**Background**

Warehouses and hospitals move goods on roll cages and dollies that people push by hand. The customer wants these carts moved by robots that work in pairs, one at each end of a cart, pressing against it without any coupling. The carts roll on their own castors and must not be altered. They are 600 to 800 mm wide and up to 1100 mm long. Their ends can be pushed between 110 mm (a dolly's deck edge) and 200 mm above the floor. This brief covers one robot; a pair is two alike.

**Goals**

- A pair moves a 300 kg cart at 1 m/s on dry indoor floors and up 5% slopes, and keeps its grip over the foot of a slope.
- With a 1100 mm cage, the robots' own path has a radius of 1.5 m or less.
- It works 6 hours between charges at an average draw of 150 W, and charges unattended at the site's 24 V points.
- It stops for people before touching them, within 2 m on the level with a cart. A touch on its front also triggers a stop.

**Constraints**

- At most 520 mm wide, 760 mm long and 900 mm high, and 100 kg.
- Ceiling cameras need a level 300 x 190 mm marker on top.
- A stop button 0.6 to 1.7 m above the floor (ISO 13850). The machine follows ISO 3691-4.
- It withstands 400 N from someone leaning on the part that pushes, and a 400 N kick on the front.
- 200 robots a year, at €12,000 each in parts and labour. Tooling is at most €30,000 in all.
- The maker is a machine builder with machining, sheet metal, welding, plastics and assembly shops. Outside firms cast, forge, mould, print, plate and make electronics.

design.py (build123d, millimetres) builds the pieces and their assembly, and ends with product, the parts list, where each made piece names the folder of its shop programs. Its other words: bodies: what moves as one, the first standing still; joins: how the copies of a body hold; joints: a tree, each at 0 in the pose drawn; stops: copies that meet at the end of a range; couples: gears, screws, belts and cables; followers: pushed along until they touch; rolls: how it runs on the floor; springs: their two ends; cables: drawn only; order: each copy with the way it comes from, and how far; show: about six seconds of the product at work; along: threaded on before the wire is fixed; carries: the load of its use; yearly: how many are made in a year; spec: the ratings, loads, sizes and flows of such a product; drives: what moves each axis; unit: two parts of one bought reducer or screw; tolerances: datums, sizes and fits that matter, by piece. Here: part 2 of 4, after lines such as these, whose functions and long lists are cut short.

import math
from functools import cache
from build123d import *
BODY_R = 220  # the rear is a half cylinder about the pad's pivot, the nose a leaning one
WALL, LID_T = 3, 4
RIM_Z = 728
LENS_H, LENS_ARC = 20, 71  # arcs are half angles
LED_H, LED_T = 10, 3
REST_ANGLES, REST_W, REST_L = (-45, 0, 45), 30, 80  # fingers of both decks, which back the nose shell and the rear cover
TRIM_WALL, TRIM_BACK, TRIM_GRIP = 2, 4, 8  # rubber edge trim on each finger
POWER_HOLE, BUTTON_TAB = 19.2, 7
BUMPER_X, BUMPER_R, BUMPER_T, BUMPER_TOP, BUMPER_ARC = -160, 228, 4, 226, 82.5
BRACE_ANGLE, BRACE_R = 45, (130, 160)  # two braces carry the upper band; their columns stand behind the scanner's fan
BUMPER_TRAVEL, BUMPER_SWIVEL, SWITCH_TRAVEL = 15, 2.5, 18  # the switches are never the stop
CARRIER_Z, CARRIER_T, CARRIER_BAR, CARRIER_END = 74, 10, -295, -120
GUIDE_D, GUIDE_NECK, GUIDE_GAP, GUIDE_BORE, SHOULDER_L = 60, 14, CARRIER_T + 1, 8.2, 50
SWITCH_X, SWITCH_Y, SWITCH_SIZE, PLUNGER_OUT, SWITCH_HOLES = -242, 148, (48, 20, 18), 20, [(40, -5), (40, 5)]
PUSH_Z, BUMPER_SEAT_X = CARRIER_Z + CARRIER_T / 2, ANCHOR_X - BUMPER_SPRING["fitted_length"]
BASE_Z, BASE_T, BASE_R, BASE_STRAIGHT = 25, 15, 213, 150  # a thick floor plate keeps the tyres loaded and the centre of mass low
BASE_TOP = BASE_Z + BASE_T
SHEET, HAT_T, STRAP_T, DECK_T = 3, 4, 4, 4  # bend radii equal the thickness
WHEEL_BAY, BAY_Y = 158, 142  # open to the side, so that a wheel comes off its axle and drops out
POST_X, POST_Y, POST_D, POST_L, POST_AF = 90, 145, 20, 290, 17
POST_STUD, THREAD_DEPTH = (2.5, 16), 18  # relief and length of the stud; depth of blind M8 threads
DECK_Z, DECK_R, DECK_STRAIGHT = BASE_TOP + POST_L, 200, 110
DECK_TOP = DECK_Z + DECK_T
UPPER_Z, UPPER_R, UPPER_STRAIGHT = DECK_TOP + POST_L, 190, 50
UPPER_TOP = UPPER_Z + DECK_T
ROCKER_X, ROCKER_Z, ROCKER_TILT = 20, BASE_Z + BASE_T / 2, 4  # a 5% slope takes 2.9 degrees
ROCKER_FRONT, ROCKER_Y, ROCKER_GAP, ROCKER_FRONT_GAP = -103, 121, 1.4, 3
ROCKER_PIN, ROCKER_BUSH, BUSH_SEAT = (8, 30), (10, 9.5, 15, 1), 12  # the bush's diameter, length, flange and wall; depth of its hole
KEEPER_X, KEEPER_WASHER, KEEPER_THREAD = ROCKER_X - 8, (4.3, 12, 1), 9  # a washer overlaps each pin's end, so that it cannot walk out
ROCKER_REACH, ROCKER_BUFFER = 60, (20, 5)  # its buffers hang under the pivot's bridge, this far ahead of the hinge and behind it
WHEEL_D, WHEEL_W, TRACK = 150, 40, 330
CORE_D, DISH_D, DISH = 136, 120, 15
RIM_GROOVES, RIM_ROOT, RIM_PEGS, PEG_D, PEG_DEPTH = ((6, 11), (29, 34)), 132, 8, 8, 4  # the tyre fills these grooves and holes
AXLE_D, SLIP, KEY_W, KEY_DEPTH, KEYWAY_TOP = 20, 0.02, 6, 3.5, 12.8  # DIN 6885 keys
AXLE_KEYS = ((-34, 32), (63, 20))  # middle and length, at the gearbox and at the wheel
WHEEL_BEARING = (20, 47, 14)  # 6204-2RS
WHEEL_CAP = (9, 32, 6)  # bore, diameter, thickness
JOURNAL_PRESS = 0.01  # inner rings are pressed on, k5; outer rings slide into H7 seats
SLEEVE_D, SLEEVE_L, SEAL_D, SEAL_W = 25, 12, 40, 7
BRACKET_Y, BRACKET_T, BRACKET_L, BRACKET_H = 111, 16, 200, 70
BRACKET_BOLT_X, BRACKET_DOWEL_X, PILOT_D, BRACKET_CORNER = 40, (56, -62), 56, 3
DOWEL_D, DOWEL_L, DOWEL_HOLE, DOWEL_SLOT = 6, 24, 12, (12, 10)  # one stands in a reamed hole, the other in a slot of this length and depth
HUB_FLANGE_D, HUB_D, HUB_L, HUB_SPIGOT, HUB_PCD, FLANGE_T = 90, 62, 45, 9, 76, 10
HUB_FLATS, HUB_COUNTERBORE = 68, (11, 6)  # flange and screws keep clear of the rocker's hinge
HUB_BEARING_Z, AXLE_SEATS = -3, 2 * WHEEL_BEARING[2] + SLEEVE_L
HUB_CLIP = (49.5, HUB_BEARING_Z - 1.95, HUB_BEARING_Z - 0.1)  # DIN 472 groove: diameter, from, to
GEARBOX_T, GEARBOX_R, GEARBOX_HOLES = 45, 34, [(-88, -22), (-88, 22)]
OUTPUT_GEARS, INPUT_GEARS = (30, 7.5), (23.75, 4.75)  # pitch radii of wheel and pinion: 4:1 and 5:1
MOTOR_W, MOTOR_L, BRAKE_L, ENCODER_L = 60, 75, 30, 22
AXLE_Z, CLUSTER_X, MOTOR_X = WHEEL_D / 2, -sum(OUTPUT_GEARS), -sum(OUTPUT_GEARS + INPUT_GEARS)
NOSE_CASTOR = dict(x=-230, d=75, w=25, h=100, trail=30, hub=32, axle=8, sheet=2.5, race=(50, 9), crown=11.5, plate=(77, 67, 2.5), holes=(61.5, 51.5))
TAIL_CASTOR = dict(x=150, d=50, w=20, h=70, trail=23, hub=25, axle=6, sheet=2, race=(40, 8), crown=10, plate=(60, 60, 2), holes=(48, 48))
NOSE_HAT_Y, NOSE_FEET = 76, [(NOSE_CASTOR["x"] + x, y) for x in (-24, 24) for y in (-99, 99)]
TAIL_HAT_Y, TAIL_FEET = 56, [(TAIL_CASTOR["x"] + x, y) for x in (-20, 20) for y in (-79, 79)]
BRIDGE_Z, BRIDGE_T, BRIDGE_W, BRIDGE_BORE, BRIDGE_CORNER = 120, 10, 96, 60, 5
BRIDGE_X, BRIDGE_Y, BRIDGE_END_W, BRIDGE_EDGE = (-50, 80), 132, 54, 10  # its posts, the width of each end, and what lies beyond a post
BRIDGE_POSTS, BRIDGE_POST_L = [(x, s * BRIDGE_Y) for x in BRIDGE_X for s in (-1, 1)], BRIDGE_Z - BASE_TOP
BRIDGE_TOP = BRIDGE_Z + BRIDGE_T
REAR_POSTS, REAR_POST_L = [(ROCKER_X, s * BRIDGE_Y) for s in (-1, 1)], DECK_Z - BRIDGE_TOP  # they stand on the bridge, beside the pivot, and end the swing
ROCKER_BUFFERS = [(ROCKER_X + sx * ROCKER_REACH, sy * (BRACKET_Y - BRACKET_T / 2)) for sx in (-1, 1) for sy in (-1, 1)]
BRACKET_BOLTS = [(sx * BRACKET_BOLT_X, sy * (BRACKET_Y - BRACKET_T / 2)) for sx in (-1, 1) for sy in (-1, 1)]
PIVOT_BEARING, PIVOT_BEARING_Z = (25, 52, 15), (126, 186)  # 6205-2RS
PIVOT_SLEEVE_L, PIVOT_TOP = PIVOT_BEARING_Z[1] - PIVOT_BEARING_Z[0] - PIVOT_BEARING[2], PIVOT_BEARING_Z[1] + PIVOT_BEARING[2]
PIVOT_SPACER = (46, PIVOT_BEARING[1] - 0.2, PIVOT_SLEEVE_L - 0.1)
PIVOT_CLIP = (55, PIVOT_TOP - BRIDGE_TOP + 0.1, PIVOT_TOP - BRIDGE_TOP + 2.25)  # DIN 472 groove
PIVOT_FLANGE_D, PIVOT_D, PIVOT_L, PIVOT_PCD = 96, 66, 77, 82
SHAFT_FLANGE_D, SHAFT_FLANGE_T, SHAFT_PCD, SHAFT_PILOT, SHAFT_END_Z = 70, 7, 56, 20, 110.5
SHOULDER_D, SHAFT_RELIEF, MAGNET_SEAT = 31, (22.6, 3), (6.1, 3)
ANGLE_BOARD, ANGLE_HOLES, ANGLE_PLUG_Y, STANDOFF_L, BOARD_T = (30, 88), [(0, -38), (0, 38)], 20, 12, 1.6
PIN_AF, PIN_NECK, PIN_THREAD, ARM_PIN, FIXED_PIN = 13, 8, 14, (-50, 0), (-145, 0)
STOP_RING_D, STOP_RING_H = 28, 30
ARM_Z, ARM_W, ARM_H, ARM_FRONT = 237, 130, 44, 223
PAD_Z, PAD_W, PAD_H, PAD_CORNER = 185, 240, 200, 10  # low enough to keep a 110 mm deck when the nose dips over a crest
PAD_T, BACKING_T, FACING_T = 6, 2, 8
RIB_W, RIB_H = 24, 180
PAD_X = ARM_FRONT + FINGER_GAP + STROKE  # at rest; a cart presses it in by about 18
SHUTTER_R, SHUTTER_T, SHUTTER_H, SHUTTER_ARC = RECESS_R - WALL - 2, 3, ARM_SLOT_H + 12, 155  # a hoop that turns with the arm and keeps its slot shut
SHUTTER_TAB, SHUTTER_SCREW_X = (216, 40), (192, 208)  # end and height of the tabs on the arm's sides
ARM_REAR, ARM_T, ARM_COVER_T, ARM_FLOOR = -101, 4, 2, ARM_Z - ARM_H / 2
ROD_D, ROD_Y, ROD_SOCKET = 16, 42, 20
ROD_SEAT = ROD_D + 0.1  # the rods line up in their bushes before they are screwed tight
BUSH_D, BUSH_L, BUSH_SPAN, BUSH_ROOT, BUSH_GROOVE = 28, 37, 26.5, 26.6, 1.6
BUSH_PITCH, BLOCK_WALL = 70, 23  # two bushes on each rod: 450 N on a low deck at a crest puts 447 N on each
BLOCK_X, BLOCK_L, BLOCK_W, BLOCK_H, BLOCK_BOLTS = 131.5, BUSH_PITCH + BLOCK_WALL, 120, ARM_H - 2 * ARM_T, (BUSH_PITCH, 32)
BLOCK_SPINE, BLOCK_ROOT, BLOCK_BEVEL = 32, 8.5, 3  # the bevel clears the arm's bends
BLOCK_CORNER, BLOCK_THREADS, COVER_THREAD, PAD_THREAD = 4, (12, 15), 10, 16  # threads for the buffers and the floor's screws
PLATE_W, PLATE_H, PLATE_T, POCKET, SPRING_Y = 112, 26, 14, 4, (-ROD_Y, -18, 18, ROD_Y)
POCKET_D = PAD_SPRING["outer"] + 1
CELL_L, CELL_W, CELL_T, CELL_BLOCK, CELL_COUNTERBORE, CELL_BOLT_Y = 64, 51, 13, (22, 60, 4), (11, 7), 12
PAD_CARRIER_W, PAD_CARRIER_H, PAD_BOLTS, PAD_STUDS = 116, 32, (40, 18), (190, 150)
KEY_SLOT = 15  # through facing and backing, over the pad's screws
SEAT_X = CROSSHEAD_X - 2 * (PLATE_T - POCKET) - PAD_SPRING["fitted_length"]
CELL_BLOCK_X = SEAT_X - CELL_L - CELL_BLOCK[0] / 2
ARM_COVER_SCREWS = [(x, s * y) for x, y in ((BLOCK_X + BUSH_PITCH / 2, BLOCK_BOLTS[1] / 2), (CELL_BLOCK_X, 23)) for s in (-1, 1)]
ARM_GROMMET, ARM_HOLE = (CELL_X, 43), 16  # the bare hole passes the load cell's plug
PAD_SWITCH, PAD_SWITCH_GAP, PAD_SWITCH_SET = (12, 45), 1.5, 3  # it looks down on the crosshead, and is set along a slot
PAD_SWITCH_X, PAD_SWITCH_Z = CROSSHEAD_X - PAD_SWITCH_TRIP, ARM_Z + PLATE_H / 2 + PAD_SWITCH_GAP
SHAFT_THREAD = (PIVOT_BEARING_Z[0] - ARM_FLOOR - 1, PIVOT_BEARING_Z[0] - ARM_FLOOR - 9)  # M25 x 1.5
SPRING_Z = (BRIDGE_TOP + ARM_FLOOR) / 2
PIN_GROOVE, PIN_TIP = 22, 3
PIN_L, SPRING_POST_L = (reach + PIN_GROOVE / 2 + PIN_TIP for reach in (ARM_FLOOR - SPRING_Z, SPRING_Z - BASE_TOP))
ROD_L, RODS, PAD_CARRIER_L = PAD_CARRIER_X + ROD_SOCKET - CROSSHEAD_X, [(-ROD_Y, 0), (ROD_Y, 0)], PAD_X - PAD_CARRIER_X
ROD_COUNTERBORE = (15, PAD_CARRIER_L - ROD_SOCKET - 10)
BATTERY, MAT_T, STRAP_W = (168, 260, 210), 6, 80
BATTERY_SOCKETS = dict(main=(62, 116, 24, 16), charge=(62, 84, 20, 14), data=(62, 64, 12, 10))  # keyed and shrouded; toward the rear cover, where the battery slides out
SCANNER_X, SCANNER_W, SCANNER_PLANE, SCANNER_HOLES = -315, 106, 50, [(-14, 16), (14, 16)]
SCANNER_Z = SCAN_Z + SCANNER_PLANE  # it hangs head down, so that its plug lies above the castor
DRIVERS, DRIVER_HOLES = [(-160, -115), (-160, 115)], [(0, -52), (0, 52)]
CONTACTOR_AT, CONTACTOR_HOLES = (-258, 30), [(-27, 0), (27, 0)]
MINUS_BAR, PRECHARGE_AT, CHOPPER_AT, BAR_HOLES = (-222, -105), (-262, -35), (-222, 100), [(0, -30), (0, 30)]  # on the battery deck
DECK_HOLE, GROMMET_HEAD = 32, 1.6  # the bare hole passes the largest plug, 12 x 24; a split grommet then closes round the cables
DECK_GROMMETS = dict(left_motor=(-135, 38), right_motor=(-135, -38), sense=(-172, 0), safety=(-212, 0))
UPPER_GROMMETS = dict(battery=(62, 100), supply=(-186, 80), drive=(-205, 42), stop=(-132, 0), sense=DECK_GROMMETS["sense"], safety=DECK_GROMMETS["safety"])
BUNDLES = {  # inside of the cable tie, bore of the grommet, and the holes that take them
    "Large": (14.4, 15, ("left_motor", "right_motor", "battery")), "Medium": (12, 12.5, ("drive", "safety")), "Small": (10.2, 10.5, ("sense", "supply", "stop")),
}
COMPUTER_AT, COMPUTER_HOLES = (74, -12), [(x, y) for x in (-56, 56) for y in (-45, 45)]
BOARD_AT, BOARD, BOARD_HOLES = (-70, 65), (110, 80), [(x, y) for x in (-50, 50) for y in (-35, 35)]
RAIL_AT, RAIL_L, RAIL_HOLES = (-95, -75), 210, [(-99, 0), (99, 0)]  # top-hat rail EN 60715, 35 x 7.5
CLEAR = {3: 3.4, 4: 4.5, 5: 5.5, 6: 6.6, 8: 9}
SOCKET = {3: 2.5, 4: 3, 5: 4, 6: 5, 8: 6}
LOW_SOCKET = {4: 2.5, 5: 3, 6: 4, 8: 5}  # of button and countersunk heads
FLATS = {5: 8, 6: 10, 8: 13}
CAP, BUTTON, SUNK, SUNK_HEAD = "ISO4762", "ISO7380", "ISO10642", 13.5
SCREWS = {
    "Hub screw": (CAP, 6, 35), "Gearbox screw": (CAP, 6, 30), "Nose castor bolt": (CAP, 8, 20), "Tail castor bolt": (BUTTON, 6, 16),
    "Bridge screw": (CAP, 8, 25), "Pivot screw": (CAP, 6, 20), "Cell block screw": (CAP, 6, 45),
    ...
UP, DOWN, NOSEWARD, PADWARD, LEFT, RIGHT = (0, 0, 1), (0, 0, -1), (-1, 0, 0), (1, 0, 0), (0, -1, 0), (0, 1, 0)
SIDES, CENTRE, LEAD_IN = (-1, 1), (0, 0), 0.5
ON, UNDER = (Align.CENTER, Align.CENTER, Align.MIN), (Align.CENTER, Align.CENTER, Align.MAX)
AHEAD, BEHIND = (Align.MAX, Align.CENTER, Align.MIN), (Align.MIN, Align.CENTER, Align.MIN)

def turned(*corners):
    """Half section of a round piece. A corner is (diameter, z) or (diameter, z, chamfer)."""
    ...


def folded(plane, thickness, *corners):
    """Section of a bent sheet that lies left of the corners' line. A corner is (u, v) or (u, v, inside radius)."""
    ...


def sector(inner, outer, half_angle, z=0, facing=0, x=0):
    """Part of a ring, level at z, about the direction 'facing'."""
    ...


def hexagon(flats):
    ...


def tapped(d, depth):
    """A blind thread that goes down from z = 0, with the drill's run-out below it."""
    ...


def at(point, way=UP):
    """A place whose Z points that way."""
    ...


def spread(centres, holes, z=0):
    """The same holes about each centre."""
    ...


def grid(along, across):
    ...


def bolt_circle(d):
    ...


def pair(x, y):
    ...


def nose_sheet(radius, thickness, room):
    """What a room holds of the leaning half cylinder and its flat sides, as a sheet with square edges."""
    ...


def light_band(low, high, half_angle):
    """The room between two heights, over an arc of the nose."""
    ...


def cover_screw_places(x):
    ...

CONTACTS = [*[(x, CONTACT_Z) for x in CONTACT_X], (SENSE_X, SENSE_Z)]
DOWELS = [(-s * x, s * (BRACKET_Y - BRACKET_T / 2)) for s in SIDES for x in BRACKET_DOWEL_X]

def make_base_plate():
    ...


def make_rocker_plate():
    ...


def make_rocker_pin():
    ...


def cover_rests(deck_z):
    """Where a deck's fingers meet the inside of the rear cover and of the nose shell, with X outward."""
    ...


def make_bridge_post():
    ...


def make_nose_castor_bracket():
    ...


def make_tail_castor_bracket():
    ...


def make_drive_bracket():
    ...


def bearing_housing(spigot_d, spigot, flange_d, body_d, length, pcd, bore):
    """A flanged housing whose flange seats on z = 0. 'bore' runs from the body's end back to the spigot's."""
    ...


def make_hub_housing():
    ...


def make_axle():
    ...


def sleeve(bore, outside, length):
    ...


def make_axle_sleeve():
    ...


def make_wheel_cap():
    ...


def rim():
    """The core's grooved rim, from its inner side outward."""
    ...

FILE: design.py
PEGS = [Rot(0, 0, (k + 0.5) * 360 / RIM_PEGS) * at((CORE_D / 2, 0, WHEEL_W / 2), PADWARD) for k in range(RIM_PEGS)]


def peg():
    """A drilled hole in the rim, with the drill's point."""
    return Solid.revolve(turned((0, 1), (PEG_D, 1), (PEG_D, -PEG_DEPTH), (0, -PEG_DEPTH - 0.3 * PEG_D)), 360, Axis.Z)


def make_wheel_core():
    with BuildPart() as core:
        revolve(turned(*rim(), (AXLE_D, WHEEL_W, 0.5), (AXLE_D, DISH, 0.5), (DISH_D - 6, DISH), (DISH_D, DISH - 3), (DISH_D, 0, 0.5)), Axis.Z)
        Box(KEYWAY_TOP, KEY_W, WHEEL_W, align=BEHIND, mode=Mode.SUBTRACT)
        with Locations(*PEGS):
            add(peg(), mode=Mode.SUBTRACT)
    return core.part


def make_tyre():
    edge = WHEEL_D - 1  # the crown gives the mould its draft
    with BuildPart() as tyre:
        revolve(turned((edge, 0), (WHEEL_D, WHEEL_W / 2), (edge, WHEEL_W), *rim()[::-1]), Axis.Z)
        fillet(tyre.edges().filter_by(GeomType.CIRCLE).filter_by(lambda e: abs(2 * e.radius - edge) < 0.1), 3)
        with Locations(*PEGS):
            add(peg())
    return tyre.part


# Pad pivot


def make_pivot_bridge():
    with BuildPart() as bridge:  # narrow in the middle, where the motors' leads rise
        with BuildSketch() as plan:
            Rectangle(BRIDGE_W, 2 * BRIDGE_Y)
            with Locations(*pair(sum(BRIDGE_X) / 2, BRIDGE_Y + BRIDGE_EDGE - BRIDGE_END_W / 2)):
                Rectangle(BRIDGE_X[1] - BRIDGE_X[0] + 2 * BRIDGE_EDGE, BRIDGE_END_W)
            fillet(plan.vertices(), BRIDGE_CORNER)
            Circle(BRIDGE_BORE / 2, mode=Mode.SUBTRACT)
        extrude(amount=BRIDGE_T)
        chamfer(bridge.edges().filter_by(GeomType.CIRCLE).filter_by(lambda e: e.radius > 10).sort_by(Axis.Z)[-1], LEAD_IN)
        for d, places in ((CLEAR[8], BRIDGE_POSTS + REAR_POSTS), (6, bolt_circle(PIVOT_PCD) + ROCKER_BUFFERS), (3, ANGLE_HOLES)):
            with Locations(*places):
                Hole(d / 2)
    return bridge.part


def make_pivot_housing():
    seat, shoulder, (root, near, far) = PIVOT_BEARING[1], PIVOT_BEARING_Z[0] - BRIDGE_TOP, PIVOT_CLIP
    groove = [(seat, far), (root, far), (root, near), (seat, near)]
    return bearing_housing(BRIDGE_BORE, BRIDGE_T, PIVOT_FLANGE_D, PIVOT_D, PIVOT_L, PIVOT_PCD, [(seat, PIVOT_L, 0.5), *groove, (seat, shoulder), (46, shoulder), (46, -BRIDGE_T, 0.5)])


def make_pivot_shaft():
    d, shoulder, end = PIVOT_BEARING[0], PIVOT_TOP - ARM_FLOOR, SHAFT_END_Z - ARM_FLOOR
    (start, tip), (neck, relief), (seat, deep) = SHAFT_THREAD, SHAFT_RELIEF, MAGNET_SEAT
    with BuildPart() as shaft:
        flange = [(0, 2.5), (SHAFT_PILOT - 0.05, 2.5, 0.5), (SHAFT_PILOT - 0.05, 0), (SHAFT_FLANGE_D, 0, 0.5), (SHAFT_FLANGE_D, -SHAFT_FLANGE_T, 0.5), (SHOULDER_D, -SHAFT_FLANGE_T), (SHOULDER_D, shoulder, 0.5)]
        thread = [(d + JOURNAL_PRESS, start + relief), (neck, start + relief), (neck, start), (d, start), (d, tip, 1)]
        revolve(turned(*flange, (d + JOURNAL_PRESS, shoulder), *thread, (12, tip), (12, end, 0.5), (seat, end), (seat, end + deep), (0, end + deep)), Axis.Z)  # the sensor's magnet sits in the end
        with Locations(*bolt_circle(SHAFT_PCD)):
            Hole(3)  # M6
    return shaft.part


def make_pivot_sleeve():
    return sleeve(PIVOT_BEARING[0] + 0.1, SHOULDER_D, PIVOT_SLEEVE_L)


def make_pivot_spacer():
    return sleeve(*PIVOT_SPACER)  # between the outer rings; short, so that the pair is not preloaded


def hook_pin(length):
    """A hexagon with a groove for the centring spring's hook."""
    low, high = length - PIN_TIP - PIN_GROOVE, length - PIN_TIP
    with BuildPart() as pin:
        extrude(hexagon(PIN_AF), length, UP)
        revolve(turned((PIN_NECK, low), (2 * PIN_AF, low), (2 * PIN_AF, high), (PIN_NECK, high)), Axis.Z, mode=Mode.SUBTRACT)
        with Locations(at((0, 0, 0), DOWN)):
            add(tapped(6, PIN_THREAD), mode=Mode.SUBTRACT)
    return pin.part


def make_spring_pin():
    return hook_pin(PIN_L)


def make_spring_post():
    return hook_pin(SPRING_POST_L)


def make_stop_ring():
    with BuildPart() as ring:
        Cylinder(STOP_RING_D / 2, STOP_RING_H, align=ON)
        Hole(POST_D / 2)
    return ring.part


def circuit_board(size, holes):
    with BuildPart() as board:
        with BuildSketch():
            RectangleRounded(*size, 2)
        extrude(amount=BOARD_T)
        with Locations(*holes):
            Hole(1.6)
    return board.part


def make_angle_board():
    return circuit_board(ANGLE_BOARD, ANGLE_HOLES)


def make_control_board():
    return circuit_board(BOARD, BOARD_HOLES)


# Arm and pad. The milled blocks have Z along the arm, X across it and Y up.


def make_swing_arm():
    side, high = ARM_W / 2, ARM_T + BLOCK_H
    with BuildPart() as arm:
        extrude(folded(Plane.YZ.offset(ARM_REAR), ARM_T, (-side, high), (-side, 0), (side, 0), (side, high)), ARM_FRONT - ARM_REAR, PADWARD)
        Hole(SHAFT_PILOT / 2)
        with Locations(*bolt_circle(SHAFT_PCD), ARM_PIN, *pair(CELL_BLOCK_X, CELL_BOLT_Y), *spread([(BLOCK_X, 0)], grid(*BLOCK_BOLTS))):
            Hole(CLEAR[6] / 2)
        with Locations(*[at((x, 0, ARM_H / 2), RIGHT) for x in SHUTTER_SCREW_X]):
            Hole(2.5, ARM_W)  # M5
    return arm.part


def make_shutter():
    (tab_end, tab_h), inside, side = SHUTTER_TAB, SHUTTER_R - SHUTTER_T, ARM_W / 2
    start = Vector(-inside, 0).rotate(Axis.Z, -SHUTTER_ARC)
    corner_x = start.X + (start.Y - side) * start.Y / start.X  # the hoop runs on straight to the arm's side
    with BuildPart() as shutter:  # the hoop is open between its tabs, which spring apart over the arm
        extrude(folded(Plane.XY, SHUTTER_T, (start.X, start.Y), (corner_x, side), (tab_end, side)), tab_h / 2, both=True)
        mirror(about=Plane.XZ)
        extrude(sector(inside, SHUTTER_R, SHUTTER_ARC, 0, 180), SHUTTER_H / 2, both=True)
        with Locations(*[at((x, 0, 0), RIGHT) for x in SHUTTER_SCREW_X]):
            Hole(CLEAR[5] / 2, ARM_W)
    return shutter.part


def make_arm_cover():
    with BuildPart() as cover:
        with BuildSketch():
            with Locations(((ARM_REAR + ARM_FRONT) / 2, 0)):
                RectangleRounded(ARM_FRONT - ARM_REAR, ARM_W, 2)
            with Locations((PAD_SWITCH_X, 0)):
                SlotCenterToCenter(PAD_SWITCH_SET, PAD_SWITCH[0] + 0.5, mode=Mode.SUBTRACT)
        extrude(amount=ARM_COVER_T)
        with Locations(*ARM_COVER_SCREWS):
            Hole(CLEAR[5] / 2)
        with Locations(ARM_GROMMET):
            Hole(ARM_HOLE / 2)
    return cover.part


def make_bush_block():
    with BuildPart() as block:  # two walls on a spine, each with a bush for either rod
        with BuildSketch(Plane.XZ):
            RectangleRounded(BLOCK_W, BLOCK_L, BLOCK_CORNER)
            with GridLocations(BLOCK_W + BLOCK_SPINE, 0, 2, 1):
                RectangleRounded(BLOCK_W, BUSH_PITCH - BLOCK_WALL, BLOCK_ROOT, mode=Mode.SUBTRACT)
        extrude(amount=BLOCK_H / 2, both=True)
        with BuildSketch():
            with Locations(*[(s * BLOCK_W / 2, -BLOCK_H / 2) for s in SIDES]):
                RegularPolygon(BLOCK_BEVEL, 4)
            with Locations(*RODS):
                Circle(BUSH_D / 2)
        extrude(amount=BLOCK_L, both=True, mode=Mode.SUBTRACT)
        chamfer(block.edges().filter_by(GeomType.CIRCLE).filter_by(lambda e: e.radius > 10 and abs(e.center().Z) > BUSH_PITCH / 2), LEAD_IN)
        with Locations(*[at((0, 0, s * BLOCK_L / 2), (0, 0, s)) for s in SIDES]):
            add(tapped(6, BLOCK_THREADS[0]), mode=Mode.SUBTRACT)  # buffers
        with Locations(*[at((across, -BLOCK_H / 2, along), LEFT) for along, across in grid(*BLOCK_BOLTS)]):
            add(tapped(6, BLOCK_THREADS[1]), mode=Mode.SUBTRACT)
        with Locations(*[at((y, BLOCK_H / 2, x - BLOCK_X), RIGHT) for x, y in ARM_COVER_SCREWS[:2]]):
            add(tapped(5, COVER_THREAD), mode=Mode.SUBTRACT)
    return block.part


def make_guide_rod():
    with BuildPart() as rod:  # hardened and ground h6 shafting
        revolve(turned((0, 0), (ROD_D, 0, 1), (ROD_D, ROD_L, 1), (0, ROD_L)), Axis.Z)
        with Locations(at((0, 0, 0), DOWN), at((0, 0, ROD_L))):
            add(tapped(8, THREAD_DEPTH), mode=Mode.SUBTRACT)
    return rod.part


def make_spring_plate():
    with BuildPart() as plate:  # one is the rods' crosshead, the other the seat on the load cell
        with BuildSketch():
            RectangleRounded(PLATE_W, PLATE_H, BLOCK_CORNER)
        extrude(amount=PLATE_T)
        with Locations(*[(x, 0, PLATE_T) for x in SPRING_Y]):
            Hole(POCKET_D / 2, POCKET)
        with GridLocations(ROD_Y, 0, 3, 1):
            Hole(CLEAR[8] / 2)
    return plate.part


def make_cell_block():
    with BuildPart() as block:
        with BuildSketch():
            RectangleRounded(CELL_BLOCK[1], BLOCK_H, CELL_BLOCK[2])
        extrude(amount=CELL_BLOCK[0] / 2, both=True)
        Hole(CLEAR[8] / 2)
        with Locations(*[at((s * CELL_BOLT_Y, BLOCK_H / 2, 0), RIGHT) for s in SIDES]):
            CounterBoreHole(CLEAR[6] / 2, CELL_COUNTERBORE[0] / 2, CELL_COUNTERBORE[1], BLOCK_H)
        with Locations(*[at((y, BLOCK_H / 2, 0), RIGHT) for _, y in ARM_COVER_SCREWS[2:]]):
            add(tapped(5, COVER_THREAD), mode=Mode.SUBTRACT)
    return block.part


def make_pad_carrier():
    with BuildPart() as carrier:  # the pad's stem: it slides into the arm's mouth
        with BuildSketch():
            RectangleRounded(PAD_CARRIER_W, PAD_CARRIER_H, BLOCK_CORNER)
        extrude(amount=PAD_CARRIER_L)
        with Locations(*RODS):
            Hole(ROD_SEAT / 2, ROD_SOCKET)
        chamfer(carrier.edges().filter_by(GeomType.CIRCLE).filter_by(lambda e: e.radius > 5).group_by(Axis.Z)[0], LEAD_IN)
        with Locations(*spread([CENTRE], RODS, PAD_CARRIER_L)):
            CounterBoreHole(CLEAR[8] / 2, ROD_COUNTERBORE[0] / 2, ROD_COUNTERBORE[1], PAD_CARRIER_L)
        with Locations(*spread([CENTRE], grid(*PAD_BOLTS), PAD_CARRIER_L)):
            add(tapped(6, PAD_THREAD), mode=Mode.SUBTRACT)
    return carrier.part


KEY_SLOTS = [(s * PAD_BOLTS[0] / 2, ARM_Z - PAD_Z) for s in SIDES]


def pad_layer(thickness, hole, slots=()):
    with BuildPart() as layer:
        with BuildSketch():
            RectangleRounded(PAD_W, PAD_H, PAD_CORNER)
            for place in slots:
                with Locations(place):
                    SlotCenterToCenter(PAD_BOLTS[1], KEY_SLOT, rotation=90, mode=Mode.SUBTRACT)
        extrude(amount=thickness)
        if hole:
            with Locations(*grid(*PAD_STUDS)):
                Hole(hole / 2)
    return layer.part


def make_pad_plate():
    with BuildPart() as plate:
        add(pad_layer(PAD_T, CLEAR[5]))
        with Locations(*spread([(0, ARM_Z - PAD_Z)], grid(*PAD_BOLTS), PAD_T)):
            CounterSinkHole(CLEAR[6] / 2, SUNK_HEAD / 2, counter_sink_angle=90)
    return plate.part


def make_facing_backing():
    return pad_layer(BACKING_T, 5, KEY_SLOTS)  # with four clinch studs, so that a worn facing can be changed


def make_pad_facing():
    return pad_layer(FACING_T, 0, KEY_SLOTS)


def make_pad_rib():
    with BuildPart() as rib:  # upright on the pad's back, under the facing's nuts
        with BuildSketch():
            RectangleRounded(RIB_W, RIB_H, 4)
        extrude(amount=PAD_T)
        with GridLocations(0, PAD_STUDS[1], 1, 2):
            Hole(CLEAR[5] / 2)
    return rib.part


# Bought units

GEARBOX_BACK = -BRACKET_T - GEARBOX_T
OUTPUT_STAGE, INPUT_STAGE = (-39, -27), (-52, -41)
BRAKE_Z, ENCODER_Z = GEARBOX_BACK - MOTOR_L, GEARBOX_BACK - MOTOR_L - BRAKE_L
MOTOR_SOCKETS = dict(power=GEARBOX_BACK - 45, brake=BRAKE_Z - 15, encoder=ENCODER_Z - 11)
SOCKET_TOP = MOTOR_W / 2 + 10


def disc(x, radius, low, high):
    return Solid.make_cylinder(radius, high - low, Plane((x, 0, low)))


def motor_socket(name):
    return Solid.make_box(16, 16, 14, Plane((MOTOR_X - 8, SOCKET_TOP - 16, MOTOR_SOCKETS[name] - 7)))


def make_gearbox_case():
    with BuildPart() as case:
        with BuildSketch(Plane.XY.offset(GEARBOX_BACK)):
            with Locations((MOTOR_X / 2, 0)):
                RectangleRounded(2 * GEARBOX_R - MOTOR_X, 2 * GEARBOX_R, 6)
        extrude(amount=GEARBOX_T)
        add(disc(0, PILOT_D / 2 - SLIP, -BRACKET_T, 3 - BRACKET_T))
        for x, radius in ((0, OUTPUT_GEARS[0] + 1), (CLUSTER_X, INPUT_GEARS[0] + 1), (MOTOR_X, 8)):
            add(disc(x, radius, INPUT_STAGE[0] - 1, OUTPUT_STAGE[1] + 1), mode=Mode.SUBTRACT)
        add([disc(0, 13.53, GEARBOX_BACK, 0), disc(CLUSTER_X, 4.03, -58.1, -20.9), disc(MOTOR_X, 6, GEARBOX_BACK, INPUT_STAGE[0])], mode=Mode.SUBTRACT)
        with Locations(*spread([(0, 0)], bolt_circle(HUB_PCD) + GEARBOX_HOLES, -BRACKET_T)):
            Hole(3, 16)
    return case.part


def make_gearbox_output():
    with BuildPart() as output:
        add([disc(0, 13.5, GEARBOX_BACK, 3 - BRACKET_T), disc(0, OUTPUT_GEARS[0] - 0.2, *OUTPUT_STAGE)])
        Hole(AXLE_D / 2, 100)
        Box(KEYWAY_TOP, KEY_W, 200, align=(Align.MIN, Align.CENTER, Align.CENTER), mode=Mode.SUBTRACT)
    return output.part


def make_gearbox_cluster():
    with BuildPart() as cluster:
        add([disc(CLUSTER_X, 4, -58, -21), disc(CLUSTER_X, OUTPUT_GEARS[1] - 0.2, INPUT_STAGE[1], OUTPUT_STAGE[1]), disc(CLUSTER_X, INPUT_GEARS[0] - 0.2, *INPUT_STAGE)])
    return cluster.part


def make_motor_stator():
    with BuildPart() as stator:
        with Locations((MOTOR_X, 0, GEARBOX_BACK)):
            Box(MOTOR_W, MOTOR_W, MOTOR_L, align=UNDER)
        chamfer(stator.edges().filter_by(Axis.Z), 6)
        add(motor_socket("power"))
        add([disc(MOTOR_X, 16, BRAKE_Z + 14, GEARBOX_BACK - 14), disc(MOTOR_X, 5.03, BRAKE_Z, GEARBOX_BACK)], mode=Mode.SUBTRACT)
    return stator.part


def make_motor_rotor():
    with BuildPart() as rotor:  # pinion, shaft, magnets, brake disc and code wheel
        add([disc(MOTOR_X, INPUT_GEARS[1] - 0.2, GEARBOX_BACK, INPUT_STAGE[1]), disc(MOTOR_X, 5, ENCODER_Z - 12, GEARBOX_BACK)])
        add([disc(MOTOR_X, 15.5, BRAKE_Z + 14.1, GEARBOX_BACK - 14.1), disc(MOTOR_X, 21, BRAKE_Z - 5.2, BRAKE_Z - 0.2), disc(MOTOR_X, 16, ENCODER_Z - 9, ENCODER_Z - 8)])
    return rotor.part


def make_motor_brake():
    with BuildPart() as brake:
        add([disc(MOTOR_X, 29, ENCODER_Z, BRAKE_Z), motor_socket("brake")])
        add([disc(MOTOR_X, 22, BRAKE_Z - 5.4, BRAKE_Z), disc(MOTOR_X, 6, ENCODER_Z, BRAKE_Z)], mode=Mode.SUBTRACT)
    return brake.part


def make_motor_encoder():
    with BuildPart() as encoder:
        add(disc(MOTOR_X, 26, ENCODER_Z - ENCODER_L, ENCODER_Z))
        chamfer(encoder.edges().group_by(Axis.Z)[0], 2)
        add(motor_socket("encoder"))
        add(disc(MOTOR_X, 20, ENCODER_Z - 16, ENCODER_Z), mode=Mode.SUBTRACT)
    return encoder.part


def castor_axle(castor, y=0):
    """A castor hangs from the top of its plate, and its wheel trails toward -X."""
    return at((-castor["trail"], y, castor["d"] / 2 - castor["h"]), LEFT if y < 0 else RIGHT)


def make_castor_plate(castor):
    (length, width, thick), (race, race_h), pin = castor["plate"], castor["race"], castor["axle"] + 2
    seat, rivet = -thick - 0.45 * race_h, -castor["crown"] - castor["sheet"] - 0.2
    with BuildPart() as plate:  # with its ball race and king pin
        with BuildSketch():
            RectangleRounded(length, width, 6)
            with Locations(*grid(*castor["holes"])):
                Circle(castor["axle"] / 2 + 0.1, mode=Mode.SUBTRACT)
        extrude(amount=-thick)
        revolve(turned((0, -thick), (0.72 * race, -thick), (0.92 * race, seat), (pin, seat), (pin, rivet), (1.5 * pin, rivet), (pin, rivet - thick), (0, rivet - thick)), Axis.Z)
        Hole(0.8 * castor["axle"], thick / 2)
    return plate.part


def make_castor_fork(castor):
    top, side, sheet, bolt, (race, race_h) = -castor["crown"], castor["hub"] / 2, castor["sheet"], castor["axle"], castor["race"]
    with BuildPart() as fork:
        crown = [(s * side, top - sheet, 1.5 * sheet) for s in SIDES]
        extrude(folded(Plane.YZ, sheet, (-side, -castor["h"]), *crown, (side, -castor["h"])), castor["d"], both=True)
        with BuildSketch(Plane.XZ):
            with Locations((-castor["trail"], castor["d"] / 2 - castor["h"])):
                Circle(1.3 * bolt)
            with Locations((0, top - race_h / 2)):
                Rectangle(race, race_h)
            make_hull()
        extrude(amount=castor["d"], both=True, mode=Mode.INTERSECT)
        with Locations((0, 0, top)):
            Cone(race / 2, 0.46 * race, race_h / 2, align=ON)
            Hole(bolt / 2 + 1.1, race_h)
        with Locations(castor_axle(castor)):
            Cylinder(bolt / 2, 2 * (side + sheet) + 1.6 * bolt)
        with BuildSketch(*[castor_axle(castor, s * (side + sheet)) for s in SIDES]):
            RegularPolygon(0.8 * bolt, 6, major_radius=False)
        extrude(amount=0.65 * bolt)
    return fork.part


def make_castor_wheel(castor):
    d, w = castor["d"], castor["w"]
    with BuildPart() as wheel:
        with Locations(castor_axle(castor)):
            Cylinder(d / 2, w)
        fillet(wheel.edges().filter_by(GeomType.CIRCLE), 0.16 * w)
        with Locations(*[castor_axle(castor, s * w / 2) for s in SIDES]):
            Cylinder(0.38 * d, 0.06 * w, mode=Mode.SUBTRACT)
            Cylinder(0.33 * d, 0.6 * w, mode=Mode.SUBTRACT)
        with Locations(castor_axle(castor)):
            Cylinder(0.9 * castor["axle"] + 2, castor["hub"] - 0.4)
            Hole(castor["axle"] / 2 + 0.1)
    return wheel.part


def make_load_cell():
    with BuildPart() as cell:
        with BuildSketch():
            RectangleRounded(CELL_L, CELL_W, 2)
            with Locations((-13, 12), (13, -12)):
                SlotOverall(CELL_W, 3, rotation=90, mode=Mode.SUBTRACT)
        extrude(amount=CELL_T / 2, both=True)
        with Locations(*[at((s * CELL_L / 2, 0, 0), (s, 0, 0)) for s in SIDES]):
            Hole(4, 16)
        with Locations(at((0, CELL_W / 2, 0), RIGHT)):
            Cylinder(3.5, 3, align=ON)  # the lead's gland
    return cell.part


def make_pad_switch():
    d, length = PAD_SWITCH
    with BuildPart() as switch:
        revolve(turned((0, 0), (d, 0, 0.5), (d, length - 5), (7, length - 5), (6, length), (0, length)), Axis.Z)
    return switch.part


def make_buffer(d, length):
    with BuildPart() as buffer:
        revolve(turned((0, -10), (6, -10, 0.6), (6, 0), (d, 0), (d, length, 2), (0, length)), Axis.Z)
    return buffer.part

def make_rocker_bush():
    (d, length, flange, wall), bore = ROCKER_BUSH, ROCKER_PIN[0] + 0.05
    with BuildPart() as bush:
        revolve(turned((bore, wall - length), (d, wall - length, 0.3), (d, 0), (flange, 0), (flange, wall), (bore, wall, 0.5)), Axis.Z)
    return bush.part


def make_edge_trim():
    with BuildPart() as trim:  # its round back lies on the origin
        with BuildSketch(Plane.XZ) as section:
            Rectangle(TRIM_BACK + TRIM_GRIP, DECK_T + 2 * TRIM_WALL, align=(Align.MAX, Align.CENTER))
            fillet(section.vertices().group_by(Axis.X)[-1], DECK_T / 2 + TRIM_WALL - 0.1)
            with Locations((-TRIM_BACK, 0)):
                Rectangle(TRIM_GRIP, DECK_T, align=(Align.MAX, Align.CENTER), mode=Mode.SUBTRACT)
        extrude(amount=REST_W / 2 - 2, both=True)
    return trim.part


def make_ball_bush():
    first, second = (BUSH_L - BUSH_SPAN) / 2, (BUSH_L - BUSH_SPAN) / 2 + BUSH_GROOVE
    half = [(ROD_D + 0.04, 0.8), (23.2, 0.8), (23.2, 0), (BUSH_D, 0, 0.5), (BUSH_D, first), (BUSH_ROOT, first), (BUSH_ROOT, second), (BUSH_D, second)]
    with BuildPart() as bush:
        revolve(turned(*half, *[(d, BUSH_L - z, *rest) for d, z, *rest in half[::-1]]), Axis.Z)
    return bush.part


def make_ring(bore, outside, thickness):
    with BuildPart() as ring:
        Cylinder(outside / 2, thickness, align=ON)
        Hole(bore / 2)
    return ring.part


def make_circlip(inner, outer, thickness):
    with BuildPart() as clip:
        add(make_ring(inner, outer, thickness))
        Box(outer, 5, thickness, align=BEHIND, mode=Mode.SUBTRACT)
        with PolarLocations((inner + outer) / 4, 2, -14, 56):
            Hole(0.8)
    return clip.part


def make_inner_ring(bore, outside, width):
    return make_ring(bore, bore + 8.6, width)


def make_outer_ring(bore, outside, width):
    return make_ring(bore + 8.8, outside, width)


def make_shaft_seal():
    with BuildPart() as seal:
        case = [(SEAL_D - 1, 0), (SEAL_D, 0.7), (SEAL_D, 6.3), (SEAL_D - 1, SEAL_W), (SEAL_D - 4, SEAL_W), (SEAL_D - 4, 2)]
        lip = [(SLEEVE_D + 4.2, 2), (SLEEVE_D + 4.2, 6.6), (SLEEVE_D + 3.2, 6.6), (SLEEVE_D, 5), (SLEEVE_D + 3, 0)]
        revolve(turned(*case, *lip), Axis.Z)
    return seal.part


def make_key(length):
    with BuildPart() as key:
        with BuildSketch():
            SlotOverall(length, KEY_W)
        extrude(amount=KEY_W)
    return key.part


def make_locknut():
    with BuildPart() as nut:
        revolve(turned((25, 0), (32, 0), (38, 1.7), (38, 7), (25, 7)), Axis.Z)
        with PolarLocations(19, 4):
            Box(4, 5, 14, mode=Mode.SUBTRACT)
    return nut.part


def make_battery():
    with BuildPart() as battery:
        Box(*BATTERY, align=ON)
        fillet(battery.edges().filter_by(Axis.Z), 8)
        chamfer(battery.edges().group_by(Axis.Z)[-1], 3)
        for x, y, length, width in BATTERY_SOCKETS.values():
            with Locations((x, y, BATTERY[2])):
                Box(length, width, SOCKET_H, align=ON)
    return battery.part


def unit(size, flange, holes, hole, sockets):
    """A boxed unit on a mounting flange, with its sockets (x, y, length, width) on top."""
    with BuildPart() as box:
        Box(*size, align=ON)
        Box(*flange, FLANGE, align=ON)
        fillet(box.edges().filter_by(Axis.Z).filter_by(lambda e: e.length > 10), 2)
        with Locations(*holes):
            Hole(hole / 2, 4)
        for x, y, length, width in sockets:
            with Locations((x, y, size[2])):
                Box(length, width, SOCKET_H, align=ON)
    return box.part


SOCKET_H, FLANGE, PLUG_L = 8, 3, 45
DRIVER, FUSE, COMPUTER, ISOLATOR, CHOPPER = (76, 92, 30), (26, 48, 20), (100, 140, 45), (40, 48, 40), (36, 48, 30)
DRIVER_SOCKETS = dict(plus=(-28, -10, 10, 12), minus=(-28, 10, 10, 12), power=(27, 0, 12, 24), sto=(12, 0, 9, 10), encoder=(0, 0, 9, 16), can_in=(-13, -28, 10, 12), can_out=(-13, 28, 10, 12))
FUSE_STUDS = dict(feed=(0, 16, 10, 10), main=(0, -16, 10, 10), branch=(0, 0, 10, 10))
ISOLATOR_STUDS = dict(plus_in=(14, 16, 10, 10), minus_in=(14, -16, 10, 10), plus=(-14, 16, 10, 10), minus=(-14, -16, 10, 10))
PRECHARGE_SOCKETS = dict(line=(-6, -16, 10, 10), load=(-6, 0, 10, 10), coil=(6, -16, 10, 10))
CHOPPER_SOCKETS = dict(plus=(-8, -10, 10, 12), minus=(-8, 10, 10, 12))
CHARGE_SOCKETS = dict(dock=(0, 12, 20, 14), pack=(0, -12, 20, 14))
TILT_SOCKETS = dict(outputs=(0, -14, 12, 12))
COMPUTER_SOCKETS = dict(supply=(-38, -40, 10, 14), serial=(-38, 30, 10, 24))


def make_servo_driver():
    return unit(DRIVER, (DRIVER[0], 116), DRIVER_HOLES, CLEAR[4], DRIVER_SOCKETS.values())


def make_terminal_box(size, sockets):
    return unit(size, (size[0], 72), BAR_HOLES, CLEAR[4], sockets.values())


def make_isolator():
    with BuildPart() as isolator:
        add(make_terminal_box(ISOLATOR, ISOLATOR_STUDS))
        with Locations((0, 0, ISOLATOR[2])):
            Cylinder(9, 6, align=ON)
            Box(30, 7, 18, align=ON)
    return isolator.part


def make_computer():
    with BuildPart() as computer:
        add(unit(COMPUTER, (124, 110), COMPUTER_HOLES, CLEAR[4], COMPUTER_SOCKETS.values()))
        with Locations((10, 0, COMPUTER[2])):
            with GridLocations(8, 0, 7, 1):
                Box(4, COMPUTER[1], 12, mode=Mode.SUBTRACT)  # cooling fins
        with Locations(*spread([(0, 0)], pair(43, 55), COMPUTER[2])):
            Cone(5, 3.5, 62, align=ON)  # antennas, under the plastic lid
    return computer.part


CONTACTOR_H, CONTACTOR_STUDS = 50, dict(line=(0, 10), load=(0, -10), coil=(13, 0))


def make_contactor():
    with BuildPart() as contactor:
        Cylinder(20, CONTACTOR_H, align=ON)
        with BuildSketch():
            SlotOverall(68, 16)
        extrude(amount=FLANGE)
        with Locations(*CONTACTOR_HOLES):
            Hole(CLEAR[4] / 2)
        with Locations(*spread([CONTACTOR_STUDS["line"], CONTACTOR_STUDS["load"]], [(0, 0)], CONTACTOR_H)):
            Cylinder(4, SOCKET_H, align=ON)
        with Locations((*CONTACTOR_STUDS["coil"], CONTACTOR_H)):
            Box(7, 9, SOCKET_H, align=ON)  # plug of the coil and the mirror contact
    return contactor.part


def make_rail():
    with BuildPart() as rail:
        extrude(folded(Plane.YZ, 1, (-17.5, 6.5), (-13.5, 6.5, 0.5), (-13.5, 0, 0.5), (13.5, 0, 0.5), (13.5, 6.5, 0.5), (17.5, 6.5)), RAIL_L / 2, both=True)
        with Locations(*RAIL_HOLES):
            Hole(CLEAR[4] / 2)
    return rail.part


SAFETY, CONVERTER, RADIO, RELAY, BUFFER_PACK = (67.5, 100, 62), (25, 90, 50), (22.5, 90, 50), (22.5, 90, 62), (35, 90, 62)
SAFETY_TERMINALS = dict(sto_left=(-22, 40), sto_right=(-14, 40), minus=(-4, 40), board=(4, 40), plus=(12, 40), status=(20, 40), converter=(29, 40),
                        scanner=(-29, -40), bumper_1=(-21, -40), bumper_2=(-14, -40), radio=(-7, -40), coil=(0, -40), precharge=(7, -40), brakes=(14, -40), stop=(21, -40), reset=(29, -40),
                        pad=(-29, 40), reserve=(24.5, 36), tilt=(25, -44))
CONVERTER_TERMINALS = dict(supply=(0, -35), loop=(-7, -35), output=(0, 35))
RELAY_TERMINALS = dict(hold=(-7.5, 35), right=(-2.5, 35), left=(2.5, 35), buffer=(7.5, 35), release=(7, -35))
BUFFER_TERMINALS = dict(supply=(-8, 35), output=(-8, -35), controller=(-13, 31))


def rail_unit(size):
    """A module that clips on the rail, with a terminal strip along each end of its top."""
    with BuildPart() as module:
        with Locations((0, 0, 4)):
            Box(size[0], size[1], size[2] - 4, align=ON)
        for width, low, high in ((35, 6.5, 7.5), (32, 0, 6.5)):
            with Locations((0, 0, low)):
                Box(size[0], width, high - low, align=ON, mode=Mode.SUBTRACT)
        with Locations(*spread([(0, 0)], pair(0, size[1] / 2 - 10), size[2])):
            Box(size[0] - 2, 12, SOCKET_H, align=ON)
    return module.part


def make_safety_radio():
    with BuildPart() as radio:
        add(rail_unit(RADIO))
        with Locations((0, 0, RADIO[2])):
            Cone(5, 3.5, 28, align=ON)  # antenna
    return radio.part


def make_scanner():
    with BuildPart() as scanner:
        Box(85, SCANNER_W, 32, align=ON)
        fillet(scanner.edges().filter_by(Axis.Z), 8)
        with Locations(*[at((x, s * SCANNER_W / 2, z), (0, s, 0)) for s in SIDES for x, z in SCANNER_HOLES]):
            Hole(2.5, 10)
        with Locations(at((42.5, 0, 16), PADWARD)):
            Cylinder(6, 10, align=ON)  # M12 socket
    return scanner.part


def make_scanner_plug():
    with BuildPart() as plug:
        revolve(turned((12, 0), (15, 0, 0.5), (15, 30), (9, PLUG_L), (0, PLUG_L), (0, 9), (12, 9)), Axis.Z)
    return plug.part


def make_scanner_window():
    plane = SCANNER_PLANE
    with BuildPart() as hood:
        revolve(turned((0, 32), (62, 32), (80, 2 * plane - 34), (80, 2 * plane - 32, 1), (0, 2 * plane - 32)), Axis.Z)
    return hood.part


def make_bumper_switch():
    axis = SWITCH_SIZE[2] / 2
    with BuildPart() as case:
        Box(*SWITCH_SIZE, align=BEHIND)
        with Locations(at((0, 0, axis), PADWARD)):
            Cylinder(3.55, 8, align=ON, mode=Mode.SUBTRACT)
        with Locations(at((8, 0, axis), PADWARD)):
            Cylinder(5.05, SWITCH_TRAVEL + 3, align=ON, mode=Mode.SUBTRACT)
        with Locations(*SWITCH_HOLES):
            Hole(CLEAR[5] / 2)
        with Locations((14, 0, SWITCH_SIZE[2])):
            Box(10, 12, SOCKET_H, align=ON)
    return case.part


def make_switch_plunger():
    with BuildPart() as plunger:
        revolve(turned((0, -PLUNGER_OUT), (7, -PLUNGER_OUT, 1), (7, 8), (10, 8), (10, 11), (0, 11)), Axis.Z)
    return plunger.part


def make_light_strip():
    middle = RIM_Z - LENS_H / 2
    return nose_sheet(BODY_R - WALL, LED_T, light_band(middle - LED_H / 2, middle + LED_H / 2, LENS_ARC - 1))


def make_stop_button_body():
    with BuildPart() as body:
        Cylinder(10, 5, align=ON)
        fillet(body.edges().group_by(Axis.Z)[-1], 1.2)
        Cylinder(8, 9.5, align=UNDER)
        with Locations((0, 0, 5)):
            Hole(6.65, 4.8)
    return body.part


def make_stop_button_head():
    with BuildPart() as head:
        add(disc(0, 15, 13, 27))
        fillet(head.edges().group_by(Axis.Z)[-1], 7)
        fillet(head.edges().group_by(Axis.Z)[0], 1.5)
        add(disc(0, 6.55, 4.2, 13))
    return head.part


def make_stop_button_nut():
    with BuildPart() as nut:
        with BuildSketch(Plane.XY.offset(-2)):
            Circle(10)
            Circle(8, mode=Mode.SUBTRACT)
            with PolarLocations(10, 12):
                Circle(1, mode=Mode.SUBTRACT)
        extrude(amount=-4)
    return nut.part


def make_stop_button_contacts():
    with BuildPart() as contacts:
        with Locations((0, 0, -9.5)):
            Box(20, 20, 6, align=UNDER)
            with GridLocations(8.8, 0, 2, 1):
                Box(8.5, 17.8, 18.5, align=UNDER)
        with Locations(*spread([(0, 0)], grid(8.8, 13.4), -28)):
            Box(2.8, 0.5, 6, align=UNDER)
    return contacts.part


def make_push_button(barrel, head, cap, thread_l, depth, tab_x):
    block = barrel - 2
    with BuildPart() as button:
        revolve(turned((0, 2.3), (cap, 2.3), (cap, 2), (head, 2, 0.8), (head, 0), (barrel, 0), (barrel, -thread_l), (block, -thread_l), (block, -depth), (0, -depth)), Axis.Z)
        with Locations((-tab_x, 0, -depth), (tab_x, 0, -depth)):
            Box(0.5, 2.8, BUTTON_TAB, align=UNDER)
    return button.part


def make_limiter(size, wall):
    bore, d, flange, thick = size
    with BuildPart() as bush:
        revolve(turned((bore, -wall), (d, -wall), (d, 0), (flange, 0), (flange, thick, 0.3), (bore, thick)), Axis.Z)
    return bush.part


def make_ring_terminal():
    with BuildPart() as terminal:
        with BuildSketch():
            Circle(5)
            Rectangle(6, 10, align=(Align.CENTER, Align.MIN))
            Circle(2.65, mode=Mode.SUBTRACT)
        extrude(amount=1)
        with Locations(at((0, 9, 2.6), RIGHT)):
            Cylinder(2.6, 9, align=ON)
    return terminal.part


def make_grommet(hole, bore, panel):
    wall = hole - 2.4
    with BuildPart() as grommet:
        barb = [(hole, -panel), (hole + 0.8, -panel), (hole - 1, -panel - 6), (wall, -panel - 6), (wall, 0)]
        revolve(turned((bore, 0, 0.4), (bore, GROMMET_HEAD, 0.3), (hole + 3, GROMMET_HEAD, 0.6), (hole + 3, 0), (hole, 0), *barb), Axis.Z)
        with PolarLocations(hole / 2, 6):
            Box(4, hole / 10, 10, align=UNDER, mode=Mode.SUBTRACT)
        Box(hole, 0.4, 30, align=(Align.MIN, Align.CENTER, Align.CENTER), mode=Mode.SUBTRACT)  # its split
    return grommet.part


def make_cable_tie(bundle):
    with BuildPart() as tie:  # it bears on the grommet, so that no plug carries the cables below
        add(make_ring(bundle, bundle + 2.4, 3.6))
        with Locations((bundle / 2 + 0.6, 0)):
            Box(5, 6, 3.6, align=BEHIND)
    return tie.part


def make_cable_clip():
    with BuildPart() as clip:
        Box(18, 18, 1.5, align=ON)
        Box(16, 8, 10, align=ON)
        with Locations((0, 0, 3.6)):
            Box(12.6, 8, 5, align=ON, mode=Mode.SUBTRACT)
    return clip.part


def make_eye_bolt():
    with BuildPart() as eye:  # DIN 580 M8
        revolve(turned((0, -13), (8, -13, 0.75), (8, 0), (20, 0), (20, 2.7), (4.5, 6), (0, 6)), Axis.Z)
        with Locations(at((0, 0, 18), RIGHT)):
            Torus(14, 4)
    return eye.part


def make_standoff():
    with BuildPart() as standoff:
        with BuildSketch():
            RegularPolygon(2.75, 6, major_radius=False, rotation=30)
        extrude(amount=STANDOFF_L)
        revolve(turned((0, 0), (2.35, 0), (2.35, -0.75), (3, -0.75), (3, -6, 0.3), (0, -6)), Axis.Z)
        with Locations((0, 0, STANDOFF_L)):
            Hole(1.5, 6)
    return standoff.part


def make_pin(d, length, foot, tip):
    with BuildPart() as pin:
        revolve(turned((0, 0), (d, 0, foot) if foot else (d, 0), (d, length, tip), (0, length)), Axis.Z)
    return pin.part


def socket_screw(d, length, head, socket):
    with BuildPart() as part:
        revolve(turned((0, -length), (d, -length, min(0.12 * d, 0.6)), *head), Axis.Z)
        with BuildSketch(Plane.XY.offset(head[-1][1])):
            RegularPolygon(socket / 2, 6, major_radius=False)
        extrude(amount=-0.4 * d, mode=Mode.SUBTRACT)
    return part.part


@cache
def make_screw(standard, d, length):
    if standard == CAP:
        head = {3: 5.5, 4: 7, 5: 8.5, 6: 10, 8: 13}[d]
        return socket_screw(d, length, [(d, 0), (head, 0), (head, d, 0.1 * d), (0, d)], SOCKET[d])
    if standard == BUTTON:
        head, high = {4: 7.6, 5: 9.5, 6: 10.5, 8: 14}[d], 0.55 * d
        return socket_screw(d, length, [(d, 0), (head, 0), (head, 0.15 * high), (0.88 * head, 0.45 * high), (0.85 * d, high), (0, high)], LOW_SOCKET[d])
    return socket_screw(d, length, [(d, -0.62 * d), (2.24 * d, 0), (0, 0)], LOW_SOCKET[d])


def make_shoulder_screw():
    return socket_screw(6, 11, [(6, -2.6), (4.6, -2.6), (4.6, 0), (8, 0), (8, SHOULDER_L), (13, SHOULDER_L), (13, SHOULDER_L + 5.5, 0.5), (0, SHOULDER_L + 5.5)], 4)


def make_nut(d, flats, height):
    with BuildPart() as nut:
        with BuildSketch():
            RegularPolygon(flats / 2, 6, major_radius=False)
        extrude(amount=height)
        Hole(d / 2)
    return nut.part


def make_lock_nut(d):
    metal, whole = {5: (4.7, 6.2), 6: (5.2, 7), 8: (6.8, 9.2)}[d]
    with BuildPart() as nut:
        add([make_nut(d, FLATS[d], metal), make_ring(d, 0.9 * FLATS[d], whole)])
    return nut.part


# Assembly. Of the two wheel drives, the first is the left one.

DRIVES = [Rot(0, 0, turn) * Pos(0, -BRACKET_Y, AXLE_Z) * Rot(90, 0, 0) for turn in (0, 180)]
WHEEL_Z = (TRACK - WHEEL_W) / 2 - BRACKET_Y
HUB_BEARINGS = (HUB_BEARING_Z, HUB_BEARING_Z + WHEEL_BEARING[2] + SLEEVE_L)
KEY_PLACES = [Pos(AXLE_D / 2 - KEY_DEPTH, 0, HUB_BEARING_Z + middle) * Rot(0, 90, 0) for middle, _ in AXLE_KEYS]
NOSE, TAIL = (NOSE_CASTOR["x"], 0), (TAIL_CASTOR["x"], 0)
NOSE_PLACE, TAIL_PLACE = (Pos(castor["x"], 0, castor["h"]) * Rot(0, 0, 180) for castor in (NOSE_CASTOR, TAIL_CASTOR))
SCANNER_PLACE = Pos(SCANNER_X, 0, SCANNER_Z) * Rot(180, 0, 0)
SCANNER_SOCKET = (SCANNER_X + 43.5, 0, SCANNER_Z - 16)
ARM_TOP = ARM_FLOOR + ARM_T + BLOCK_H
ANGLE_Z, BOARD_Z = BRIDGE_Z - STANDOFF_L - BOARD_T, UPPER_TOP + STANDOFF_L
FACING_X = PAD_X + PAD_T + BACKING_T
PAD_SPRING_X = SEAT_X + PLATE_T - POCKET
BUSH_X = [BLOCK_X + s * BUSH_PITCH / 2 for s in SIDES]
SWITCH_TOP = PUSH_Z + SWITCH_SIZE[2] / 2
TRIMS = [Pos(0, 0, z + DECK_T / 2) * p for z in (DECK_Z, UPPER_Z) for p in cover_rests(z)]
BRACES = [Pos(BUMPER_X, 0) * Rot(0, 0, 180 + s * BRACE_ANGLE) * Rot(90, 0, 0) * Pos(0, 0, -CARRIER_T / 2) for s in SIDES]
CONTACT_Y = BODY_R - WALL
LUG_Y = CONTACT_Y - 3.5  # between two nuts, so that no plastic lies in the clamp that carries the current


def on(z, places, way=UP):
    """The places of a plan, at one height."""
    return [at((p[0], p[1], z), way) for p in places]


def on_drives(z, places=(CENTRE,)):
    return [drive * Pos(x, y, z) for drive in DRIVES for x, y in places]


def on_arm(x, places=(CENTRE,), way=PADWARD, z=ARM_Z):
    return [at((x, across, z + up), way) for across, up in places]


def on_contacts(y, way=LEFT):
    return [at((x, y, z), way) for x, z in CONTACTS]


def on_sides(x, y, z):
    """Left and right, each facing outward."""
    return [at((x, s * y, z), (0, s, 0)) for s in SIDES]


def on_covers(x, lift=0):
    return [at(p, (0, math.copysign(1, p[1]), 0)) * Pos(0, 0, lift) for p in cover_screw_places(x)]


def deck_holes(size):
    """Deck and place of each hole that takes a bundle of this size."""
    decks = (("Battery deck-1", DECK_TOP, DECK_GROMMETS), ("Top deck-1", UPPER_TOP, UPPER_GROMMETS))
    return [(deck, Pos(*place, z)) for deck, z, holes in decks for name, place in holes.items() if name in BUNDLES[size][2]]


CENTRING_HOOKS = [(x + s * PIN_NECK / 2, y, SPRING_Z) for s, (x, y) in zip(SIDES, (FIXED_PIN, ARM_PIN))]  # on the far sides of post and pin


def screw(name):
    return make_screw(*SCREWS[name])


if __name__ == "__main__":
    assembly = Compound(children=[
        Pos(0, 0, BASE_Z) * make_base_plate(),  # Base plate-1
        Pos(0, 0, BASE_Z) * make_rocker_plate(),  # Rocker plate-1
        *[p * make_rocker_bush() for p in on_sides(ROCKER_X, ROCKER_Y, ROCKER_Z)],  # Rocker bush
        *[p * make_rocker_pin() for p in on_sides(ROCKER_X, BAY_Y - ROCKER_PIN[1], ROCKER_Z)],  # Rocker pin
        *[p * make_ring(*KEEPER_WASHER) for p in on_sides(KEEPER_X, BAY_Y, ROCKER_Z)],  # Keeper washer
        *[p * screw("Keeper screw, thread lock") for p in on_sides(KEEPER_X, BAY_Y + KEEPER_WASHER[2], ROCKER_Z)],  # Keeper screw, thread lock
        *[p * make_pin(DOWEL_D, DOWEL_L, 0.6, 0.6) for p in on(BASE_Z, DOWELS)],  # Dowel
        *[p * make_drive_bracket() for p in DRIVES],  # Drive bracket
        *[p * make_hub_housing() for p in DRIVES],  # Hub housing
        *[p * make_outer_ring(*WHEEL_BEARING) for z in HUB_BEARINGS for p in on_drives(z)],  # Wheel bearing outer ring
        *[p * make_inner_ring(*WHEEL_BEARING) for z in HUB_BEARINGS for p in on_drives(z)],  # Wheel bearing inner ring
        *[p * make_axle_sleeve() for z in HUB_BEARINGS for p in on_drives(z + WHEEL_BEARING[2])],  # Axle sleeve
        *[p * make_circlip(41, HUB_CLIP[0], 1.75) for p in on_drives(HUB_CLIP[1] + 0.05)],  # Hub circlip
        *[p * make_shaft_seal() for p in on_drives(HUB_L - SEAL_W)],  # Shaft seal
        *[p * make_axle() for p in on_drives(HUB_BEARING_Z)],  # Axle
        *[p * KEY_PLACES[0] * make_key(AXLE_KEYS[0][1]) for p in DRIVES],  # Gearbox key
        *[p * KEY_PLACES[1] * make_key(AXLE_KEYS[1][1]) for p in DRIVES],  # Wheel key
        *[p * make_wheel_core() for p in on_drives(WHEEL_Z)],  # Wheel core
        *[p * make_tyre() for p in on_drives(WHEEL_Z)],  # Tyre
        *[p * make_wheel_cap() for p in on_drives(WHEEL_Z + WHEEL_W)],  # Wheel cap
        *[p * screw("Wheel screw, thread lock") for p in on_drives(WHEEL_Z + WHEEL_W + WHEEL_CAP[2])],  # Wheel screw, thread lock
        *[p * make_gearbox_case() for p in DRIVES],  # Gearbox case
        *[p * make_gearbox_output() for p in DRIVES],  # Gearbox output
        *[p * make_gearbox_cluster() for p in DRIVES],  # Gearbox cluster
        *[p * make_motor_stator() for p in DRIVES],  # Motor stator
        *[p * make_motor_rotor() for p in DRIVES],  # Motor rotor
        *[p * make_motor_brake() for p in DRIVES],  # Motor brake
        *[p * make_motor_encoder() for p in DRIVES],  # Motor encoder
        *[p * screw("Hub screw") for p in on_drives(FLANGE_T - HUB_COUNTERBORE[1], bolt_circle(HUB_PCD))],  # Hub screw
        *[p * screw("Gearbox screw") for p in on_drives(0, GEARBOX_HOLES)],  # Gearbox screw
        *[p * screw("Drive bracket screw, thread lock") for p in on(BASE_Z, BRACKET_BOLTS, DOWN)],  # Drive bracket screw, thread lock

        Pos(*NOSE, BASE_TOP) * make_nose_castor_bracket(),  # Nose castor bracket-1
        NOSE_PLACE * make_castor_plate(NOSE_CASTOR),  # Nose castor plate-1
        NOSE_PLACE * make_castor_fork(NOSE_CASTOR),  # Nose castor fork-1
        NOSE_PLACE * make_castor_wheel(NOSE_CASTOR),  # Nose castor wheel-1
        *[p * screw("Nose castor bolt") for p in on(NOSE_CASTOR["h"] - NOSE_CASTOR["plate"][2], spread([NOSE], grid(*NOSE_CASTOR["holes"])), DOWN)],  # Nose castor bolt
        *[p * make_lock_nut(8) for p in on(NOSE_CASTOR["h"] + HAT_T, spread([NOSE], grid(*NOSE_CASTOR["holes"])))],  # Nose castor nut
        Pos(*TAIL, BASE_TOP) * make_tail_castor_bracket(),  # Tail castor bracket-1
        TAIL_PLACE * make_castor_plate(TAIL_CASTOR),  # Tail castor plate-1
        TAIL_PLACE * make_castor_fork(TAIL_CASTOR),  # Tail castor fork-1
        TAIL_PLACE * make_castor_wheel(TAIL_CASTOR),  # Tail castor wheel-1
        *[p * screw("Tail castor bolt") for p in on(TAIL_CASTOR["h"] - TAIL_CASTOR["plate"][2], spread([TAIL], grid(*TAIL_CASTOR["holes"])), DOWN)],  # Tail castor bolt
        *[p * make_lock_nut(6) for p in on(TAIL_CASTOR["h"] + HAT_T, spread([TAIL], grid(*TAIL_CASTOR["holes"])))],  # Tail castor nut
        *[p * screw("Castor bracket screw, thread lock") for p in on(BASE_TOP + HAT_T, NOSE_FEET + TAIL_FEET)],  # Castor bracket screw, thread lock

        *[p * make_bridge_post() for p in on(BASE_TOP, BRIDGE_POSTS)],  # Bridge post
        Pos(0, 0, BRIDGE_Z) * make_pivot_bridge(),  # Pivot bridge-1
        *[p * make_buffer(*ROCKER_BUFFER) for p in on(BRIDGE_Z, ROCKER_BUFFERS, DOWN)],  # Rocker buffer
        Pos(0, 0, BRIDGE_TOP) * make_pivot_housing(),  # Pivot housing-1
        *[p * screw("Pivot screw") for p in on(BRIDGE_TOP + FLANGE_T, bolt_circle(PIVOT_PCD))],  # Pivot screw
        *[Pos(0, 0, z) * make_outer_ring(*PIVOT_BEARING) for z in PIVOT_BEARING_Z],  # Pivot bearing outer ring
        *[Pos(0, 0, z) * make_inner_ring(*PIVOT_BEARING) for z in PIVOT_BEARING_Z],  # Pivot bearing inner ring
        Pos(0, 0, PIVOT_BEARING_Z[0] + PIVOT_BEARING[2]) * make_pivot_sleeve(),  # Pivot sleeve-1
        Pos(0, 0, PIVOT_BEARING_Z[0] + PIVOT_BEARING[2]) * make_pivot_spacer(),  # Pivot spacer-1
